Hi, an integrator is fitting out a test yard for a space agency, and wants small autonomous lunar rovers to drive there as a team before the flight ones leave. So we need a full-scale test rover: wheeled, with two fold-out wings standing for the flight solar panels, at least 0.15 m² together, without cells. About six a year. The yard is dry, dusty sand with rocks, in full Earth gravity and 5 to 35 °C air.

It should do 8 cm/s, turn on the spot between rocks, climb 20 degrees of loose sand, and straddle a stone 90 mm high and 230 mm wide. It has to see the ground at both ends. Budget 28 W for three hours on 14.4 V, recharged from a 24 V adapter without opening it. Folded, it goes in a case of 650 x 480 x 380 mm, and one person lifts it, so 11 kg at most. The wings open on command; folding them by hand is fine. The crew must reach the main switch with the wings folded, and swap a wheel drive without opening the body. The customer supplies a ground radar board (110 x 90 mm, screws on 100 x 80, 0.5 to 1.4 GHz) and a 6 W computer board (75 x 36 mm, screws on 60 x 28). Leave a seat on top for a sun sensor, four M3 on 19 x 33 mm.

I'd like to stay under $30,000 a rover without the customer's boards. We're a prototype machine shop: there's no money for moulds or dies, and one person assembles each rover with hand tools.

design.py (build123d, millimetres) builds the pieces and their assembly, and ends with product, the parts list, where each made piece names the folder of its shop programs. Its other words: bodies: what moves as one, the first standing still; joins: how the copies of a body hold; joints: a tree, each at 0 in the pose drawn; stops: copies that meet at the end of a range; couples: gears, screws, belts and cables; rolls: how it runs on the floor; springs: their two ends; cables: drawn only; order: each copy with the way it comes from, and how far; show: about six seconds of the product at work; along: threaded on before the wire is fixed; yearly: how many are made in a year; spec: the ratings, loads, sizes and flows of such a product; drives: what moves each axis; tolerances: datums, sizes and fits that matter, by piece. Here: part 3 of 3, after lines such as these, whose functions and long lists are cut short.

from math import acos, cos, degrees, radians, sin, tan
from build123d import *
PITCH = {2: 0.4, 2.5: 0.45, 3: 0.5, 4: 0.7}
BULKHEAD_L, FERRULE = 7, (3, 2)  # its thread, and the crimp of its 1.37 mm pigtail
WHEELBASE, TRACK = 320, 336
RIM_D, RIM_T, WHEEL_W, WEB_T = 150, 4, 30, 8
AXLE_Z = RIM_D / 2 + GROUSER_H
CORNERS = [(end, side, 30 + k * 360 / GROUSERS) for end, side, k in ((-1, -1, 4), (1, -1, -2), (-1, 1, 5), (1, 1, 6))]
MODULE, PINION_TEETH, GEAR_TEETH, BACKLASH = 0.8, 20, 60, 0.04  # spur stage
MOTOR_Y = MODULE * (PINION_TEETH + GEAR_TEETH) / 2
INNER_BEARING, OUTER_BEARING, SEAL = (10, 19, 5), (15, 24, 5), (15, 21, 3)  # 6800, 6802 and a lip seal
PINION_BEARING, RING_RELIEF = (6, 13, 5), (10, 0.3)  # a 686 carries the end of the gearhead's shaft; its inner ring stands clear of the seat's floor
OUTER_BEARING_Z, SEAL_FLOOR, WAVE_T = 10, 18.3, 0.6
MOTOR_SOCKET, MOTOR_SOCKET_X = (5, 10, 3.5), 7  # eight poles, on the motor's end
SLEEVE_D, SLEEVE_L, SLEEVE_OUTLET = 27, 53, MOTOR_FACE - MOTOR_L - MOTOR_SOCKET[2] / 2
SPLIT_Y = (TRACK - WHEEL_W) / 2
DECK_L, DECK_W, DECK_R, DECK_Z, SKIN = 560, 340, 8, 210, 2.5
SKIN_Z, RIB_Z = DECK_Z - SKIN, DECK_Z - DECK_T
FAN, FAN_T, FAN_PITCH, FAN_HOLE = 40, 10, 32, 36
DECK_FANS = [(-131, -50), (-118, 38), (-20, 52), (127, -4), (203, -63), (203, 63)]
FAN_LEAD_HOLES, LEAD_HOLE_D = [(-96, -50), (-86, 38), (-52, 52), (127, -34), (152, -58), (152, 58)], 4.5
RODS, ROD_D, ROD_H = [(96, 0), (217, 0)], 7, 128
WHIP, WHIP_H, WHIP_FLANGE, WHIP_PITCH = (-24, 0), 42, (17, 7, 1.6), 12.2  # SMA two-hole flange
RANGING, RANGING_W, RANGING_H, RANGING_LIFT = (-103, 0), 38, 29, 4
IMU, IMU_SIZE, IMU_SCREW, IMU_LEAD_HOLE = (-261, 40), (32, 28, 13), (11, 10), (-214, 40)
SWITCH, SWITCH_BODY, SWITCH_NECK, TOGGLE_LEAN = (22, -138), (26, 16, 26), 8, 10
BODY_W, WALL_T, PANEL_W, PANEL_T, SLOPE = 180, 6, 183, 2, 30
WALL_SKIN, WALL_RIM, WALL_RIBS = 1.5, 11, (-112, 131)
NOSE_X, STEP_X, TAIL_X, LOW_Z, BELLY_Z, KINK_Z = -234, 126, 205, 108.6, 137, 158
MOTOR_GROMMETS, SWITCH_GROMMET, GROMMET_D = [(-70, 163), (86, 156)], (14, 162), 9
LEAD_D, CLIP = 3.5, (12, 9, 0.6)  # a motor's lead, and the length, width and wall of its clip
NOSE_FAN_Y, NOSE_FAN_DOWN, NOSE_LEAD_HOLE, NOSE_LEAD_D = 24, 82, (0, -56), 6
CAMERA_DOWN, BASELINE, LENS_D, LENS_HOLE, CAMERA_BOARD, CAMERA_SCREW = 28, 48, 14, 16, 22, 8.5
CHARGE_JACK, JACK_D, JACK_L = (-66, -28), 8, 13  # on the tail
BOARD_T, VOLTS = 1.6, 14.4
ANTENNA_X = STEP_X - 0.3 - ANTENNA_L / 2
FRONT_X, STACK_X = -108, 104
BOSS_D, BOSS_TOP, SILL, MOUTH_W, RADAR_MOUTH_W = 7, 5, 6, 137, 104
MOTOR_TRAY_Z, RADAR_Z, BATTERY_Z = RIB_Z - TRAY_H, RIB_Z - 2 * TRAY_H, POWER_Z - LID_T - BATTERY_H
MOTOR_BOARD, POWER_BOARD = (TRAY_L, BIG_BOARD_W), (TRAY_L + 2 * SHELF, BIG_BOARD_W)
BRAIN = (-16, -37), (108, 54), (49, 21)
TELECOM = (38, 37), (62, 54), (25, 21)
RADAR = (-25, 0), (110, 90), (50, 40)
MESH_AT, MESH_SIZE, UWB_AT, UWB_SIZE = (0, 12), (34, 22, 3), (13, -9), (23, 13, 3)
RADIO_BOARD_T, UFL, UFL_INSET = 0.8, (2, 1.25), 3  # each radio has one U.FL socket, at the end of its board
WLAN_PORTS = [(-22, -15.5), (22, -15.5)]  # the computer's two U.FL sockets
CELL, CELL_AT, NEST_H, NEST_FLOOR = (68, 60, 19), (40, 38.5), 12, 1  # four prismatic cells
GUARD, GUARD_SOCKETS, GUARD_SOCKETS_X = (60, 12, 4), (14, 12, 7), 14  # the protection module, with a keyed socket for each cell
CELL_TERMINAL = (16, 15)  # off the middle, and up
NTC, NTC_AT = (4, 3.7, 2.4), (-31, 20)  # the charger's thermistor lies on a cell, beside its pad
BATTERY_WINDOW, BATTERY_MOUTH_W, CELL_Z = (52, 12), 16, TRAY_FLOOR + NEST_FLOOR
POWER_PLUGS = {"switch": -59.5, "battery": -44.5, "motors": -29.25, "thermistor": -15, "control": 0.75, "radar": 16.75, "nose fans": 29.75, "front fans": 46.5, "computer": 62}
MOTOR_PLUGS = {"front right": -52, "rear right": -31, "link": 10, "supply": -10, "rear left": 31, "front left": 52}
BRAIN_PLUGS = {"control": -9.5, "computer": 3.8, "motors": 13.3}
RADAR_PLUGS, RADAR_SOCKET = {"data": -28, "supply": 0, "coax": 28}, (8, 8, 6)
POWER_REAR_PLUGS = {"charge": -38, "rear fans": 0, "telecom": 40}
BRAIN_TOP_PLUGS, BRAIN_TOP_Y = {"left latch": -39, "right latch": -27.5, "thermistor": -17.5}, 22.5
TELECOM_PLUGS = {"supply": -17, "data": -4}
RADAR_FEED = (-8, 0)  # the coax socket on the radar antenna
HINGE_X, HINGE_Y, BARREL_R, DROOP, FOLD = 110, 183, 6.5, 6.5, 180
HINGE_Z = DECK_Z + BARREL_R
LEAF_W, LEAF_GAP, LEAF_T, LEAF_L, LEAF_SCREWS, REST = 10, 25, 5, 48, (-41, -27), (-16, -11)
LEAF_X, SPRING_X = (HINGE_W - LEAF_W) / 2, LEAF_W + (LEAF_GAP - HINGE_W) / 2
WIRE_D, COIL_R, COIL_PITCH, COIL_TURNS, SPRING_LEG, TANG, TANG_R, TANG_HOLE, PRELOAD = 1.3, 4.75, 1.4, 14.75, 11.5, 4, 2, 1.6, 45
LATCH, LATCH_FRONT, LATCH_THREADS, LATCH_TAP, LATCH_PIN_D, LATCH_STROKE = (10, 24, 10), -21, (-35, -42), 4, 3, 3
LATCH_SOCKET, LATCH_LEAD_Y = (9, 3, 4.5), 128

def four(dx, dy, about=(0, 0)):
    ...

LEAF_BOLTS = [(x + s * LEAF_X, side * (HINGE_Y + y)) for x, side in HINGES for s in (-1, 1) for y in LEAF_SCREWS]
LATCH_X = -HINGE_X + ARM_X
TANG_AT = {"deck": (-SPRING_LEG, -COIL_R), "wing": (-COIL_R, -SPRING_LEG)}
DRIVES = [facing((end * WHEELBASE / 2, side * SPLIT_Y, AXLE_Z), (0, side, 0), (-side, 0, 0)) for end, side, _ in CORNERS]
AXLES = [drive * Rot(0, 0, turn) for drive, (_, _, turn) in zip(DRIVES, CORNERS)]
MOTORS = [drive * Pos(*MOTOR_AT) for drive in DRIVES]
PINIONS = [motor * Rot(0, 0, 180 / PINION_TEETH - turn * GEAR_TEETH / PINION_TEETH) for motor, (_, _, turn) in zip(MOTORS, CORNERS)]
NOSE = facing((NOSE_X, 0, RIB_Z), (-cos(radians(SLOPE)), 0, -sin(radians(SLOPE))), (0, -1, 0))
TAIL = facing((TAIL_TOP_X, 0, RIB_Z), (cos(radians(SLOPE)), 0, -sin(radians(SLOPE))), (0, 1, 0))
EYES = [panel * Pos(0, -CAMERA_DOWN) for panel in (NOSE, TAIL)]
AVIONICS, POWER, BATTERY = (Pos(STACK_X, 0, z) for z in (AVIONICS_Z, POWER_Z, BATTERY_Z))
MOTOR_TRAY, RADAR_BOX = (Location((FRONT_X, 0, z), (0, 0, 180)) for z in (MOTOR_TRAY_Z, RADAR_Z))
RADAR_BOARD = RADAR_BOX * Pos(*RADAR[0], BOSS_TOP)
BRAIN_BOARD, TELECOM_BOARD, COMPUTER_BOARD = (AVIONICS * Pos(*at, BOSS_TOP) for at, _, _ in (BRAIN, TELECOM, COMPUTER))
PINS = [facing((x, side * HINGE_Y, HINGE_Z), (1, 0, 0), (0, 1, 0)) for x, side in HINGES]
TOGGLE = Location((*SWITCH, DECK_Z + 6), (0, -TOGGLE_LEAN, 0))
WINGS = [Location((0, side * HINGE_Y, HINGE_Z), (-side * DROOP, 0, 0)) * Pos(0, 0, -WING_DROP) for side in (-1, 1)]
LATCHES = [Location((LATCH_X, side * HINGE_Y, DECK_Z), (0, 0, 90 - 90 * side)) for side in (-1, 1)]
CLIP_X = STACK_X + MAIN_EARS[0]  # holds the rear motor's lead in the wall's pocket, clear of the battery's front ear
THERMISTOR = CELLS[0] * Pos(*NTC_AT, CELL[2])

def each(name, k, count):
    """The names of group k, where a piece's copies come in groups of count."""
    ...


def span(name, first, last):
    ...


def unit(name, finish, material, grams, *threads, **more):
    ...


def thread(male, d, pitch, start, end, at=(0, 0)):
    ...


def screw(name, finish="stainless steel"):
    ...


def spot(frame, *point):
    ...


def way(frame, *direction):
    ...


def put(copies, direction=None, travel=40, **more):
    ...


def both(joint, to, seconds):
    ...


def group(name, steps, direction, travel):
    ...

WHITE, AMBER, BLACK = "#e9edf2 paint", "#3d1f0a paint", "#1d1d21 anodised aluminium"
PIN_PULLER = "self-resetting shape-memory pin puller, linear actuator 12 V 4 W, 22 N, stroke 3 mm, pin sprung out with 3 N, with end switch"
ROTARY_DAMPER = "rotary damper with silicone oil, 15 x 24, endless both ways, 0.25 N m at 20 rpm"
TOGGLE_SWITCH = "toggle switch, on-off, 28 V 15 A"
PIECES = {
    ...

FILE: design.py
    "Inertial unit": unit("inertial measurement unit 5 V 0.5 W", "#d9601a plastic", "plastic", 12, *[thread(False, 2.5, 0.45, 0, 5, (s * IMU_SCREW[0], s * IMU_SCREW[1])) for s in (-1, 1)]),
    "Main switch": unit(TOGGLE_SWITCH, "#c9cacc plastic", "plastic", 20, thread(True, SWITCH_NECK, 0.75, 0, SKIN + 8)),
    "Switch toggle": unit(TOGGLE_SWITCH, "nickel", "brass", 2),
    "Switch nut": unit("panel nut M8x0.75", "nickel", "brass", 1, thread(False, SWITCH_NECK, 0.75, 0, 2)),
    "Wing latch": unit(PIN_PULLER, "blackened steel", "steel", 14, *[thread(False, 2.5, 0.45, 0, LATCH_TAP, (0, y)) for y in LATCH_THREADS]),
    "Latch pin": unit(PIN_PULLER, "stainless steel", "steel", 1.3),
    "Hinge damper": unit(ROTARY_DAMPER, "black plastic", "PBT-GF30", 5),
    "Damper rotor": unit(ROTARY_DAMPER, "zinc", "zinc", 8),
    "Cross pin": unit("spring pin ISO 8752 2x12", "stainless steel", "stainless steel", 0.2),
    # A nylon patch locks these, for liquid thread lock would crack the polycarbonate
    "Wing screw": unit("flanged button screw ISO 7380-2 M3x10 with nylon patch", "stainless steel", "stainless steel", 0.9, thread(True, 3, PITCH[3], 0, -10)),
    "Dowel": screw("ISO2338 3x12"), "Charge jack": screw("JACK 5.5x2.1", "nickel"), "Jack nut": screw("ISO4035 M8x1"), "Lock nut": screw("ISO10511 M3"), "Clinch nut": screw("CLINCH M3"),
    "Stop screw, thread lock": screw("ISO4026 M3x8"), "Damper screw, thread lock": screw("ISO4762 M3x8", "blackened steel"),
    "Plate screw, thread lock": screw("ISO7380 M3x6"), "Whip screw, thread lock": screw("ISO7380 M2.5x6"),
    "Motor screw, thread lock": screw("ISO4762 M2x6"), "Camera screw": screw("ISO4762 M2x6"), "Hub screw, thread lock": screw("ISO4762 M2x8", "blackened steel"),
    "Latch screw, thread lock": screw("ISO4762 M2.5x6"), "Board screw": screw("ISO4762 M2.5x6"), "Inertial unit screw": screw("ISO4762 M2.5x6"),
    "Wheel screw, thread lock": screw("ISO4762 M2.5x8"), "Case screw, thread lock": screw("ISO4762 M2.5x12"), "Hood screw": screw("ISO7380 M2.5x16", "blackened steel"),
    "Earth screw": screw("ISO4762 M3x8"), "Tray screw": screw("ISO4762 M3x25"), "Case bolt, thread lock": screw("ISO4762 M3x30"), "Battery screw": screw("ISO4762 M3x30"),
    "Belly screw, thread lock": screw("ISO7380 M3x6", AMBER), "Panel screw, thread lock": screw("ISO7380 M3x8", AMBER), "Leaf screw, thread lock": screw("ISO7380 M3x10"),
    "Nose fan screw": screw("ISO7380 M3x20"), "Fan screw, thread lock": screw("ISO7380 M3x20"),
    "Deck screw": screw("ISO10642 M3x14", WHITE), "Bracket screw, thread lock": screw("ISO10642 M4x16", WHITE),
}

WHEEL_NAMES = ["front left", "rear left", "front right", "rear right"]
SIDES = [("left", "Left", -1), ("right", "Right", 1)]
ABOVE, BELOW, AHEAD, BEHIND = [0, 0, 1], [0, 0, -1], [-1, 0, 0], [1, 0, 0]
bodies, joints, couples, drives, stops, springs = {"body": ["Deck-1"]}, [], [], [], [], []
# Tapes, pads, clips and the liner are self-adhesive; the nest, the thermistor and the protection module are bedded in soft silicone
joins = [["Hatch tape-1", "Deck-1", "glue"], ["Hatch tape-1", "Hatch-1", "glue"], ["Tape patch-1", "Deck-1", "glue"], ["Thermal pad-1", "Heat spreader-1", "glue"],
         ["Battery protection-1", "Cell nest-1", "glue"], ["Cell nest-1", "Battery tray-1", "glue"], ["Ranging antenna-1", "Ranging jack-1", "solder"],
         ["Mesh radio-1", "Telecom board-1", "solder"], ["Ranging radio-1", "Telecom board-1", "solder"], ["Lid liner-1", "Battery lid-1", "glue"],
         ["Cell thermistor-1", "Cell-1", "glue"], ["Lead clip-1", "Left wall-1", "glue"], ["Lead clip-2", "Right wall-1", "glue"],
         *[[relay, "Motor board-1", "solder"] for relay in span("Motor relay", 1, 4)],
         *[[pad, "Lid liner-1", "glue"] for pad in span("Cell pad", 1, 4)], *[[nut, "Deck-1", "press"] for nut in span("Clinch nut", 1, len(LEAF_BOLTS))]]

# The gearhead gives 0.8 N m for good and 1.2 for a moment; the spur stage triples that, less 5%. 12 rpm is 10 cm/s.
# Of the pinion's 160 N at that peak, the 686 takes 98 and the gearhead 62.
# The gears are greased, and the case is closed on a film of sealant.
drive_steps = []
for k, (name, (end, side, _)) in enumerate(zip(WHEEL_NAMES, CORNERS)):
    n, out, back = k + 1, [0, side, 0], [0, -side, 0]
    one = lambda *pieces: [f"{piece}-{n}" for piece in pieces]
    bodies[f"{name} wheel"] = [*one("Wheel", "Hub", "Axle", "Key", "Spur gear", "Gear spacer", "Inboard bearing inner ring", "Outboard bearing inner ring"),
                               *[copy for piece in ("Hub screw, thread lock", "Wheel sleeve", "Wheel screw, thread lock") for copy in each(piece, k, 6)]]
    bodies[f"{name} pinion"] = one("Gearmotor shaft", "Pinion", "Pinion key", "Pinion bearing inner ring")
    joints += [{"name": f"{name} wheel", "type": "hinge", "on": "body", "moves": f"{name} wheel", "at": spot(DRIVES[k], 0, 0, WHEEL_W / 2), "axis": [0, -1, 0]},
               {"name": f"{name} pinion", "type": "hinge", "on": "body", "moves": f"{name} pinion", "at": spot(MOTORS[k], 0, 0, 0), "axis": [0, -1, 0]}]
    couples.append({"follows": f"{name} pinion", "drive": f"{name} wheel", "ratio": -GEAR_TEETH / PINION_TEETH, "between": one("Pinion", "Spur gear")})
    drives.append({"joint": f"{name} wheel", "by": one("Gearmotor", "Gearmotor shaft"), "rated": 2.2, "peak": 3.4, "speed": 72, "brake": False})
    joins += [[*one("Dust seal", "Gear case"), "press"], *[[sleeve, f"Wheel-{n}", "press"] for sleeve in each("Wheel sleeve", k, 6)]]
    drive_steps += group(f"{name} drive", [
        put(one("Gear plate")), put(each("Dowel", k, 2), out, 15), put(one("Gearmotor", "Gearmotor shaft"), back), put(each("Motor screw, thread lock", k, 3), out),
        put(one("Pinion key"), way(PINIONS[k], 1, 0, 0), 10), put(one("Pinion"), out), put(one("Wave spring"), out),
        put(one("Inboard bearing inner ring", "Inboard bearing outer ring"), out), put(one("Gear spacer"), out),
        *group(f"{name} axle", [put(one("Axle")), put(one("Key"), way(AXLES[k], 1, 0, 0), 10), put(one("Spur gear"), back)], out, 40),
        *group(f"{name} case", [put(one("Gear case")), put(one("Dust seal"), back), put(one("Outboard bearing inner ring", "Outboard bearing outer ring"), back),
                                put(one("Pinion bearing inner ring", "Pinion bearing outer ring"), back)], out, 40),
        put(each("Case screw, thread lock", k, 3), back), put(one("Motor cover"), back, 60), put(one("Wheel bracket"), back, 70), put(each("Case bolt, thread lock", k, 4), out),
        put(one("Hub"), out), put(each("Hub screw, thread lock", k, 6)[::2], out), put(each("Hub screw, thread lock", k, 6)[1::2], out),
        *group(f"{name} wheel", [put(one("Wheel")), put(each("Wheel sleeve", k, 6), out, 15)], out, 40), put(each("Wheel screw, thread lock", k, 6), out)], BELOW, 130)
    drive_steps.append(put(each("Bracket screw, thread lock", k, 4), ABOVE))

# A folded wing's two springs give 0.47 N m, against 0.33 of its weight on Earth; they open it once the latch's pin is drawn off the finger.
# Its two dampers give 0.24 N m s/rad: it opens in 3 s, and its edge lands at 0.35 m/s. It is folded by hand, and latches by itself.
# Each spring takes its preload as the hinge is pushed onto the deck, up to the deck leaves' lips.
wing_steps = []
for k, (name, title, side) in enumerate(SIDES):
    out, inward = [0, side, 0], [0, -side, 0]
    bodies[f"{name} wing"] = [f"{title} wing-1", *each("Wing screw", k, 4),
                              *[copy for piece in ("Wing leaf", "Hinge pin", "Cross pin", "Damper rotor", "Stop screw, thread lock") for copy in each(piece, k, 2)]]
    bodies[f"{name} latch pin"] = [f"Latch pin-{k + 1}"]
    joints += [{"name": f"{name} wing", "type": "hinge", "on": "body", "moves": f"{name} wing", "at": [0, side * HINGE_Y, HINGE_Z], "axis": [side, 0, 0],
                "range": [0, FOLD], "after": {f"{name} latch": LATCH_STROKE}},
               {"name": f"{name} latch", "type": "slide", "on": "body", "moves": f"{name} latch pin", "at": spot(LATCHES[k], 0, LATCH_FRONT, BARREL_R), "axis": inward, "range": [0, LATCH_STROKE]}]
    drives.append({"joint": f"{name} latch", "by": [f"Wing latch-{k + 1}", f"Latch pin-{k + 1}"], "rated": 20, "peak": 22, "speed": 10})
    stops += [{"joint": f"{name} wing", "at": 0, "between": [f"Stop screw, thread lock-{2 * k + 1}", "Deck-1"]}, {"joint": f"{name} wing", "at": FOLD, "between": [f"{title} wing-1", f"Deck leaf-{4 * k + 2}"]}]
    wing_steps += [put([f"Wing latch-{k + 1}", f"Latch pin-{k + 1}"], ABOVE), put(each("Latch screw, thread lock", k, 2), BELOW, 15)]
    for j in (0, 1):
        n = 2 * k + j + 1
        tip = lambda leaf, along: spot(PINS[n - 1], side * TANG_AT[leaf][0], TANG_AT[leaf][1], SPRING_X + along * (LEAF_GAP / 2 + TANG))
        springs.append({"copy": f"{title} spring-{j + 1}", "from": ["body", tip("deck", -1)], "to": [f"{name} wing", tip("wing", 1)]})
        joins.append([f"Cross pin-{n}", f"Wing leaf-{n}", "press"])
        wing_steps += group(f"hinge {n}", [
            put(f"Wing leaf-{n}"), put(f"Stop screw, thread lock-{n}", BELOW, 20), put(f"{title} spring-{j + 1}", AHEAD),
            *group(f"front leaf {n}", [put(f"Deck leaf-{2 * n - 1}"), put(f"Front bush-{n}", BEHIND)], AHEAD, 40), put(f"Hinge pin-{n}", AHEAD, 70), put(f"Cross pin-{n}", inward, 20),
            *group(f"rear leaf {n}", [put(f"Deck leaf-{2 * n}"), put(f"Rear bush-{n}", AHEAD)], BEHIND, 40),
            put([f"Hinge damper-{n}", f"Damper rotor-{n}"], BEHIND), put(f"Damper screw, thread lock-{n}", BEHIND)], out, 70)
        wing_steps.append(put(each("Leaf screw, thread lock", n - 1, 4), ABOVE))
    wing_steps += [put(f"{title} wing-1", way(WINGS[k], 0, side, 0), 70), put(each("Wing screw", k, 4), way(WINGS[k], 0, 0, 1))]

bodies["toggle"] = ["Switch toggle-1"]
joints.append({"name": "main switch", "type": "hinge", "on": "body", "moves": "toggle", "at": spot(TOGGLE, 0, 0, 0), "axis": [0, 1, 0], "range": [0, 2 * TOGGLE_LEAN], "holds_by": ["Main switch-1", "Switch toggle-1"]})


def camera_steps(k, panel, frame):
    out, back = way(frame, 0, 0, 1), way(frame, 0, 0, -1)
    return [put(panel), put(f"Camera bar-{k + 1}", back), put(f"Camera hood-{k + 1}", out), put(each("Hood screw", k, 4), out), put(each("Camera", k, 2), back), put(each("Camera screw", k, 4), back)]


order = [
    put("Deck-1"), put(span("Clinch nut", 1, 16), BELOW, 10), put(span("Deck grommet", 1, 9), ABOVE, 10),
    put(span("Fan screw, thread lock", 1, 24), BELOW), put(span("Fan filter", 1, 6), ABOVE), put(span("Fan", 1, 6), ABOVE), put(span("Lock nut", 1, 24), ABOVE),
    put([*span("Antenna base", 1, 2), "Whip antenna-1", "Post-1", "Inertial unit-1", "Sensor plate-1"], ABOVE),
    *group("ranging antenna", [put("Ranging jack-1"), put("Ranging antenna-1", ABOVE)], ABOVE, 40),
    put([*span("Earth screw", 1, 2), *span("Plate screw, thread lock", 1, 4), *span("Whip screw, thread lock", 1, 2)], ABOVE),
    put([*span("Antenna nut", 1, 3), *span("Lock nut", 33, 35), *span("Inertial unit screw", 1, 2)], BELOW),
    put(["Main switch-1", "Switch toggle-1"], path=[[0, 0, -11], way(TOGGLE, 0, 0, -25)]), put("Switch nut-1", path=[[0, 0, 8.5], way(TOGGLE, 0, 0, 25)]),
    put("Heat spreader-1", BELOW), put(span("Deck screw", 1, 2), ABOVE), put("Thermal pad-1", BELOW),
    *group("avionics", [put("Avionics tray-1"), put(["Controller board-1", "Computer-1"], ABOVE),
                        *group("telecom", [put("Telecom board-1"), put(["Mesh radio-1", "Ranging radio-1"], ABOVE)], ABOVE, 40), put(span("Board screw", 1, 12), ABOVE)], BELOW, 60),
    put(span("Deck screw", 3, 8), ABOVE),
    *group("power", [put("Board tray-1"), put("Power board-1", ABOVE), put(span("Board screw", 13, 18), ABOVE)], BELOW, 60), put(span("Tray screw", 1, 4), BELOW),
    *group("motor controller", [put("Board tray-2"), *group("motor board", [put("Motor board-1"), put(span("Motor relay", 1, 4), ABOVE)], ABOVE, 40), put(span("Board screw", 19, 24), ABOVE)], BELOW, 60), put(span("Deck screw", 9, 14), ABOVE),
    *group("radar", [put("Radar box-1"), put("Radar unit-1", ABOVE), put(span("Board screw", 25, 28), ABOVE)], BELOW, 60), put(span("Tray screw", 5, 10), BELOW),
    put(["Left wall-1", "Right wall-1"], BELOW, 120), put(span("Deck screw", 15, 24), ABOVE), put(["Grommet-1", "Grommet-2", "Grommet-5"], [0, -1, 0], 12), put(span("Grommet", 3, 4), [0, 1, 0], 12),
    # The motors' leads are laid, clipped and tied while the battery's place is still empty
    put("Lead clip-1", [0, 1, 0], 20), put("Lead clip-2", [0, -1, 0], 20), put(span("Cable tie", 1, 4), in_place="tied"),
    *group("nose", [*camera_steps(0, "Nose panel-1", NOSE), put([*span("Fan filter", 7, 8), "Nose grommet-1"], way(NOSE, 0, 0, 1)), put(span("Fan", 7, 8), way(NOSE, 0, 0, 1)),
                    put(span("Nose fan screw", 1, 8), way(NOSE, 0, 0, -1)), put(span("Lock nut", 25, 32), way(NOSE, 0, 0, 1))], way(NOSE, 0, 0, 1), 70),
    put(span("Panel screw, thread lock", 1, 6), way(NOSE, 0, 0, 1)),
    *group("tail", [*camera_steps(1, "Tail panel-1", TAIL), put("Charge jack-1", way(TAIL, 0, 0, 1)), put("Jack nut-1", way(TAIL, 0, 0, -1))], way(TAIL, 0, 0, 1), 70),
    put(span("Panel screw, thread lock", 7, 10), way(TAIL, 0, 0, 1)),
    *wing_steps, *drive_steps,
    *group("battery", [put("Battery tray-1"), put("Cell nest-1", ABOVE), put([*span("Cell", 1, 4), "Battery protection-1"], ABOVE), put("Cell thermistor-1", ABOVE),
                       *group("battery lid", [put("Battery lid-1"), put("Lid liner-1", BELOW), put(span("Cell pad", 1, 4), BELOW)], ABOVE, 40)], BELOW, 60), put(span("Battery screw", 1, 6), BELOW),
    put("Belly cover-1", BELOW, 60), put("Radar antenna-1", BELOW), put(span("Belly screw, thread lock", 1, 12), BELOW),
    put("Hatch-1", ABOVE), put(["Hatch tape-1", "Tape patch-1", *span("Rod antenna", 1, 2)], ABOVE),
]


# ================================================================ the harness
# Rails  VBAT    14.4 V  4.5 A  four cells, protection module, 7 A fuse and main switch; the switch cuts every load
#        VM      14.4 V  3 A    from VBAT by a MOSFET that the controller holds on, and drops on a lost heartbeat
#        +5V     5 V     2 A    converter on the power board, which the controller shuts down to let it cool: computer with its cameras and inertial unit, telecom board
#        +5V_AUX 5 V     1.4 A  second converter, switched by the controller: radar and eight fans
#        +3V3    3.3 V   0.3 A  made on the motor, controller and telecom boards, each for itself
#        CHARGE  19-24 V 2.2 A  from a mains adapter, by the jack on the tail, a 3 A fuse and a diode, to the charger on the power board
#        FUSED   16.8 V  2 A    from that charger to the cells, ahead of the main switch; it runs only while its own thermistor, on a cell, reads 0 to 45 C
# Each lead is threaded through its grommets before its contacts go into the plug's housing. Those of motors, latches and cameras have a plug at both ends.
# The pigtails and the leads on the telecom board and the computer's far end are plugged while the avionics tray hangs 60 below the deck, and have the slack for it.
# The controller's leads are plugged through the hatch; jack, rear fans and telecom supply at the power board's rear edge, before the tail panel goes on.
# All else is plugged in the gap between the two stacks, where the sockets stand in their tray's face or out of it. The battery goes in last.
# Plugs that fit each other's sockets carry the same voltage on the same poles. Each cell is plugged into the protection module, which puts them in series.
# Wheel motors: a DRV8313 each on the motor board; the same eight-core lead brings their Hall sensors back. No brakes.
# A relay for each motor joins its three windings by two resting contacts when the current fails; at full speed they carry 5.9 V / 4 ohm = 1.5 A.
# The four coils take 0.8 W from VBAT over the controller's link lead, and drop with its heartbeat; on VM, a rolling motor could hold them in.
# The drivers start only once the relays have drawn in.
# Each is switched at 50 kHz and its mean current regulated, up to 0.75 A for the peak torque; the ripple's crests reach 1.1 A, and a comparator ends the pulse at 1.2 A.
# Wing latches: a MOSFET each on the controller board, 0.4 A, behind its 2 A fuse; the same lead brings the end switch back.
# Thermistors: the protection module's to the controller board, the cell's to the charger.
# Fans: sockets on the power board. The six on the deck blow in through their filters and the two in the nose blow out; the rest of the air leaves by the seams.
# Antennas: rear rod to the mesh radio, printed one to the ranging radio, front rod and whip to the computer's WLAN ports.
# Cameras, inertial unit, radar and radios: each its own socket on the computer, where they are drawn as two blocks
def lead(d, finish, *corners):
    """A cable through these corners, each rounded to a little over three diameters."""
    points = [Vector(*corner) for corner in corners]
    ways = [(b - a).normalized() for a, b in zip(points, points[1:])]
    through = [(points[0], ways[0])]
    for at, before, after in zip(points[1:], ways, ways[1:]):
        cut = 3.15 * d * tan(radians(before.get_angle(after)) / 2)
        through += [(at - before * cut, before), (at + after * cut, after)]
    through.append((points[-1], ways[-1]))
    return {"d": d, "finish": finish, "through": [["body", [round(v, 2) for v in at], [round(v, 3) for v in heading]] for at, heading in through]}


def plugged(board, x, y, turn, run, depth=4.5):
    """The contacts of a socket on a board's edge, and the corner that lies run in front of its mouth."""
    mouth = board * Location((x, y, BOARD_T + 2.5), (0, 0, turn))
    return [spot(mouth, -depth, 0, 0), spot(mouth, run, 0, 0)]


def on_power(name, run, aside=0):
    end, y = (-1, POWER_PLUGS[name]) if name in POWER_PLUGS else (1, POWER_REAR_PLUGS[name])
    return plugged(POWER * Pos(0, 0, BOSS_TOP), end * POWER_BOARD[0] / 2, y + aside, 90 - 90 * end, run, 10 if name in ("battery", "switch") else 4.5)


def on_motors(name, run):
    return plugged(MOTOR_TRAY * Pos(0, 0, BOSS_TOP), -MOTOR_BOARD[0] / 2, MOTOR_PLUGS[name], 180, run)


def on_brain(name, run):
    return plugged(BRAIN_BOARD, -BRAIN[1][0] / 2, BRAIN_PLUGS[name], 180, run)


def under_hatch(name):
    return from_above(BRAIN_BOARD, BRAIN_TOP_PLUGS[name], BRAIN_TOP_Y, 2.5, CEILING)


def on_telecom(name, run):
    return plugged(TELECOM_BOARD, TELECOM_PLUGS[name], -TELECOM[1][1] / 2, -90, run)


def on_computer(y, run):
    return plugged(COMPUTER_BOARD, -34.5, y, 180, run, 0)


def on_radar(name, run):
    return plugged(RADAR_BOARD, -RADAR[2][0] - RADAR_SOCKET[0] / 2, RADAR_PLUGS[name], 180, run, 0)


def from_above(board, x, y, z, level):
    at = spot(board, x, y, BOARD_T + z)
    return [(*at[:2], level), at]


def on_radio(at, size, level):
    return from_above(TELECOM_BOARD, at[0] + size[0] / 2 - UFL_INSET, at[1], RADIO_BOARD_T + UFL[1], level)


RED, DARK, GREY, WRAPPED, COAX = "#b02020 rubber", "black rubber", "#d8d8d8 rubber", "#8a5410 plastic", "#a87850 plastic"
CEILING, STUB_Z, LOW_RUN = 204.5, DECK_Z - BULKHEAD_L - FERRULE[1], 151
(FRONT_GX, FRONT_GZ), (REAR_GX, REAR_GZ) = MOTOR_GROMMETS
TAB_X, TAB_Z, GUARD_X, GUARD_Z = CELL_AT[0] - CELL[0] / 2 - 1.5, BATTERY_Z + CELL_Z + CELL_TERMINAL[1], STACK_X - CELL_AT[0], BATTERY_Z + CELL_Z + GUARD[2]
CLIP_Y, NTC_LEAD = BODY_W / 2 - WALL_SKIN - CLIP[2] - LEAD_D / 2, spot(THERMISTOR, 0, NTC[1] / 2, NTC[2] / 2)
cables = [
    lead(3.5, RED, (42, 0, GUARD_Z), (30, 0, 154), (0, 0, 154), *on_power("battery", 17)[::-1]),
    lead(1.5, GREY, (46, 4, GUARD_Z), (32, 4, 155), (8, 4, 155), (8, -9, 186), (14, -6, CEILING), (60, -6, CEILING), *under_hatch("thermistor")),
    lead(1.2, GREY, NTC_LEAD, (NTC_LEAD[0], -5, NTC_LEAD[2]), (9, -5, NTC_LEAD[2]), *on_power("thermistor", 8)[::-1]),
    lead(3.5, RED, *on_power("motors", 23), *on_motors("supply", 23)[::-1]),
    lead(3, DARK, *on_power("control", 13), *on_brain("control", 30)[::-1]),
    lead(2.5, RED, *on_power("radar", 18), *on_radar("supply", 18)[::-1]),
    lead(2.5, RED, *on_power("computer", 12), *on_computer(7, 19)[::-1]),
    lead(2, RED, *on_power("telecom", 10), (200, 36, CEILING), (174, 2.5, CEILING), (156, 2.5, 197), *on_telecom("supply", 7.5)[::-1]),
    lead(2, GREY, *on_brain("motors", 26), *on_motors("link", 14)[::-1]),
    lead(2, GREY, *on_brain("computer", 19), *on_computer(-7.5, 9.5)[::-1]),
    lead(2, GREY, *on_radar("data", 20), *on_computer(3.5, 22)[::-1]),
    lead(2, GREY, *on_telecom("data", 8), (116, 2, CEILING), (104, 20, CEILING), *from_above(COMPUTER_BOARD, 32, -7, 4.2, CEILING)),
    lead(2.5, DARK, (IMU[0] + IMU_SIZE[0] / 2 + 3, IMU[1], DECK_Z + 7), (-236, 40, DECK_Z + 7), (-224, 62, DECK_Z + 11), (-200, 54, DECK_Z + 11), (*IMU_LEAD_HOLE, DECK_Z + 9),
         (*IMU_LEAD_HOLE, 194), (-204, 16, CEILING), (-22, 16, CEILING), (-4, 28, 198), *on_computer(-4.5, 13)[::-1]),
    lead(2.5, COAX, *on_radar("coax", 14), (-15, -RADAR_PLUGS["coax"], LOW_RUN), (ANTENNA_X + RADAR_FEED[0], 0, LOW_RUN), (ANTENNA_X + RADAR_FEED[0], 0, LOW_Z + 0.5)),
    lead(1.4, COAX, (*RODS[0], STUB_Z), (*RODS[0], 195), (152, -4, 195), (152, -24, 195), (164, -24, 195), (164, -4, 202), (110, 6, 202), *from_above(COMPUTER_BOARD, *WLAN_PORTS[1], UFL[1], 202)),
    lead(1.4, COAX, (*RODS[1], STUB_Z), (*RODS[1], 196), (200, 0, 196), (190, 0, CEILING), (176, 0, CEILING), (176, -52, CEILING), (166, -52, CEILING), (166, 10, CEILING), (166, 30, 201), *on_radio(MESH_AT, MESH_SIZE, 201)),
    lead(1.4, COAX, (*RANGING, STUB_Z), (*RANGING, 194.5), (-85, -6, 201), (-15, -7, 200), (70, 7, 199.5), (147, 7, 199.5), (147, -46, 199.5), (170, -46, 199.5), (170, 10, 199.5), *on_radio(UWB_AT, UWB_SIZE, 199.5)),
    lead(1.4, COAX, (*WHIP, STUB_Z), (*WHIP, 196), (-12, 16, 196), (-12, 16, 168), (2, 16, 168), (2, 16, 199), *from_above(COMPUTER_BOARD, *WLAN_PORTS[0], UFL[1], 199)),
    lead(2.5, RED, spot(TAIL, *CHARGE_JACK, PANEL_T - JACK_L), spot(TAIL, *CHARGE_JACK, -21), (197, -48, 189), (197, -56, 148), (202, -38, 148), *on_power("charge", 11)[::-1]),
]
for k, (name, _, s) in enumerate(SIDES):
    outlet = WHEELBASE / 2 - MOTOR_SOCKET_X - MOTOR_SOCKET[0] / 2, s * (SPLIT_Y + SLEEVE_OUTLET), AXLE_Z + MOTOR_Y
    camera, switch_x = spot(EYES[0], -s * BASELINE / 2, 0, -10.1), SWITCH_GROMMET[0] + 1.2 * s
    cables += [
        lead(LEAD_D, WRAPPED, (-outlet[0], *outlet[1:]), (-132, *outlet[1:]), (FRONT_GX, s * 102, FRONT_GZ - 0.9), (FRONT_GX, s * 76.5, FRONT_GZ - 0.9), (-50, s * 76.5, LOW_RUN), (-12, s * 76.5, LOW_RUN),
             *on_motors(f"front {name}", 17)[::-1]),
        lead(LEAD_D, WRAPPED, outlet, (132, *outlet[1:]), (REAR_GX, s * 102, REAR_GZ), (REAR_GX, s * 76.5, REAR_GZ), (68, s * 76.5, REAR_GZ), (CLIP_X + 12, s * CLIP_Y, REAR_GZ), (CLIP_X - 15, s * CLIP_Y, REAR_GZ), (-4, s * 60, REAR_GZ),
             *on_motors(f"rear {name}", 19)[::-1]),
        lead(1.6, DARK, (LATCH_X, s * (HINGE_Y + LATCH_FRONT - LATCH[1] - LATCH_SOCKET[1]), HINGE_Z), (LATCH_X, s * LATCH_LEAD_Y, HINGE_Z), (LATCH_X, s * LATCH_LEAD_Y, 203), (FRONT_GX, s * 97, 203),
             (FRONT_GX, s * 97, FRONT_GZ + 1.9), (FRONT_GX, s * 79, FRONT_GZ + 1.9), (-52, s * 80, 155), (0, s * 80, 155), (4, s * 72, 184), (11, 2 * s - 14, 184), (11, 2 * s - 14, CEILING), (40, 2 * s - 14, CEILING), *under_hatch(f"{name} latch")),
        lead(2.2, "white rubber", (SWITCH[0] + 10 * s, SWITCH[1], SKIN_Z - SWITCH_BODY[2] - 4), (SWITCH[0] + 10 * s, SWITCH[1], 158), (switch_x, -112, SWITCH_GROMMET[1]), (switch_x, -77, SWITCH_GROMMET[1]),
             *on_power("switch", 13, -2 * s)[::-1]),
        lead(2, DARK, camera, spot(EYES[0], -s * BASELINE / 2, 0, -20), (-196, s * 11, CEILING), (-22, s * 11, CEILING), (-6, 30 + 2 * s, 198), *on_computer(s - 0.5, 12)[::-1]),
        lead(2, DARK, spot(EYES[1], s * BASELINE / 2, 0, -10.1), spot(EYES[1], s * BASELINE / 2, 0, -20), (195, s * 24, 152 + 4 * s), (195, 56 - 4 * s, 152 + 4 * s), (195, 56 - 4 * s, CEILING), *from_above(COMPUTER_BOARD, 32, 2 - 3 * s, 4.2, CEILING)),
        lead(1.6, DARK, *[spot(NOSE, s * x, y, z) for x, y, z in ((NOSE_FAN_Y, FAN / 2 - NOSE_FAN_DOWN, 8), (NOSE_FAN_Y, NOSE_LEAD_HOLE[1], 8), (1, NOSE_LEAD_HOLE[1], 8), (1, NOSE_LEAD_HOLE[1], -7))],
             (-180, 7 + s, LOW_RUN), (-6, 7 + s, LOW_RUN), *on_power("nose fans", 16, 2 * s)[::-1]),
    ]
for x, y in four(1, 1):
    lane, aisle = STACK_X + x * (TAB_X - 1.7), y * (3.3 - 1.3 * x)
    for pole, finish in ((1, RED), (-1, DARK)):
        tab, level, drop = y * (CELL_AT[1] + pole * CELL_TERMINAL[0]), TAB_Z + 1.1 * pole + 0.4, GUARD_X + GUARD_SOCKETS_X - 2 * pole
        cables.append(lead(1.8, finish, (STACK_X + x * TAB_X, tab, level), (lane, tab - 5 * y, level), (lane, aisle, level), (drop, aisle, level), (drop, aisle, BATTERY_Z + CELL_Z + GUARD_SOCKETS[2])))
for k, (fan, hole) in enumerate(zip(DECK_FANS, FAN_LEAD_HOLES)):
    frame = [min(max(h, f - FAN / 2), f + FAN / 2) for f, h in zip(fan, hole)]
    socket, drop_x = (("front fans", -14), ("rear fans", 199))[k // 3]
    cables.append(lead(1.6, DARK, (*frame, DECK_Z + 4), (*hole, DECK_Z + 4), (*hole, 203.3), (drop_x, hole[1], 203.3), *on_power(socket, 10, 4 * (k % 3 - 1))[::-1]))

product = {
    "name": "Lunar rover, four-wheeled skid-steered mobile robot",
    "yearly": 6,
    "pieces": PIECES, "bodies": bodies, "joins": joins, "joints": joints, "couples": couples, "drives": drives, "stops": stops, "springs": springs, "cables": cables, "order": order,
    "rolls": {"along": AHEAD, "wheels": [[f"{name} wheel", f"Wheel-{k + 1}"] for k, name in enumerate(WHEEL_NAMES)]},
    "show": [both("latch", LATCH_STROKE, 0.3), both("wing", FOLD, 1.2), both("latch", 0, 0.3), both("latch", LATCH_STROKE, 0.3), both("wing", 0, 3), both("latch", 0, 0.3),
             {"move": {"roll": 300}, "seconds": 3, "steady": True}],
    # The bearings' fits
    "tolerances": {"Axle": {"features": [{"at": [bearing[0] / 2, 0, z], "size": "js6"} for bearing, z in ((INNER_BEARING, -INNER_BEARING[2] / 2), (OUTER_BEARING, OUTER_BEARING_Z + OUTER_BEARING[2] / 2))]},
                   "Gear plate": {"features": [{"at": [INNER_BEARING[1] / 2, 0, -INNER_BEARING[2] / 2], "size": "H7"}]},
                   "Gear case": {"features": [{"at": [bearing[1] / 2, y, OUTER_BEARING_Z + bearing[2] / 2], "size": "H7"} for bearing, y in ((OUTER_BEARING, 0), (PINION_BEARING, MOTOR_Y))]}},
    "spec": {"grams": 9250, "volts": VOLTS, "watts": 28, "run_hours": 3},
}
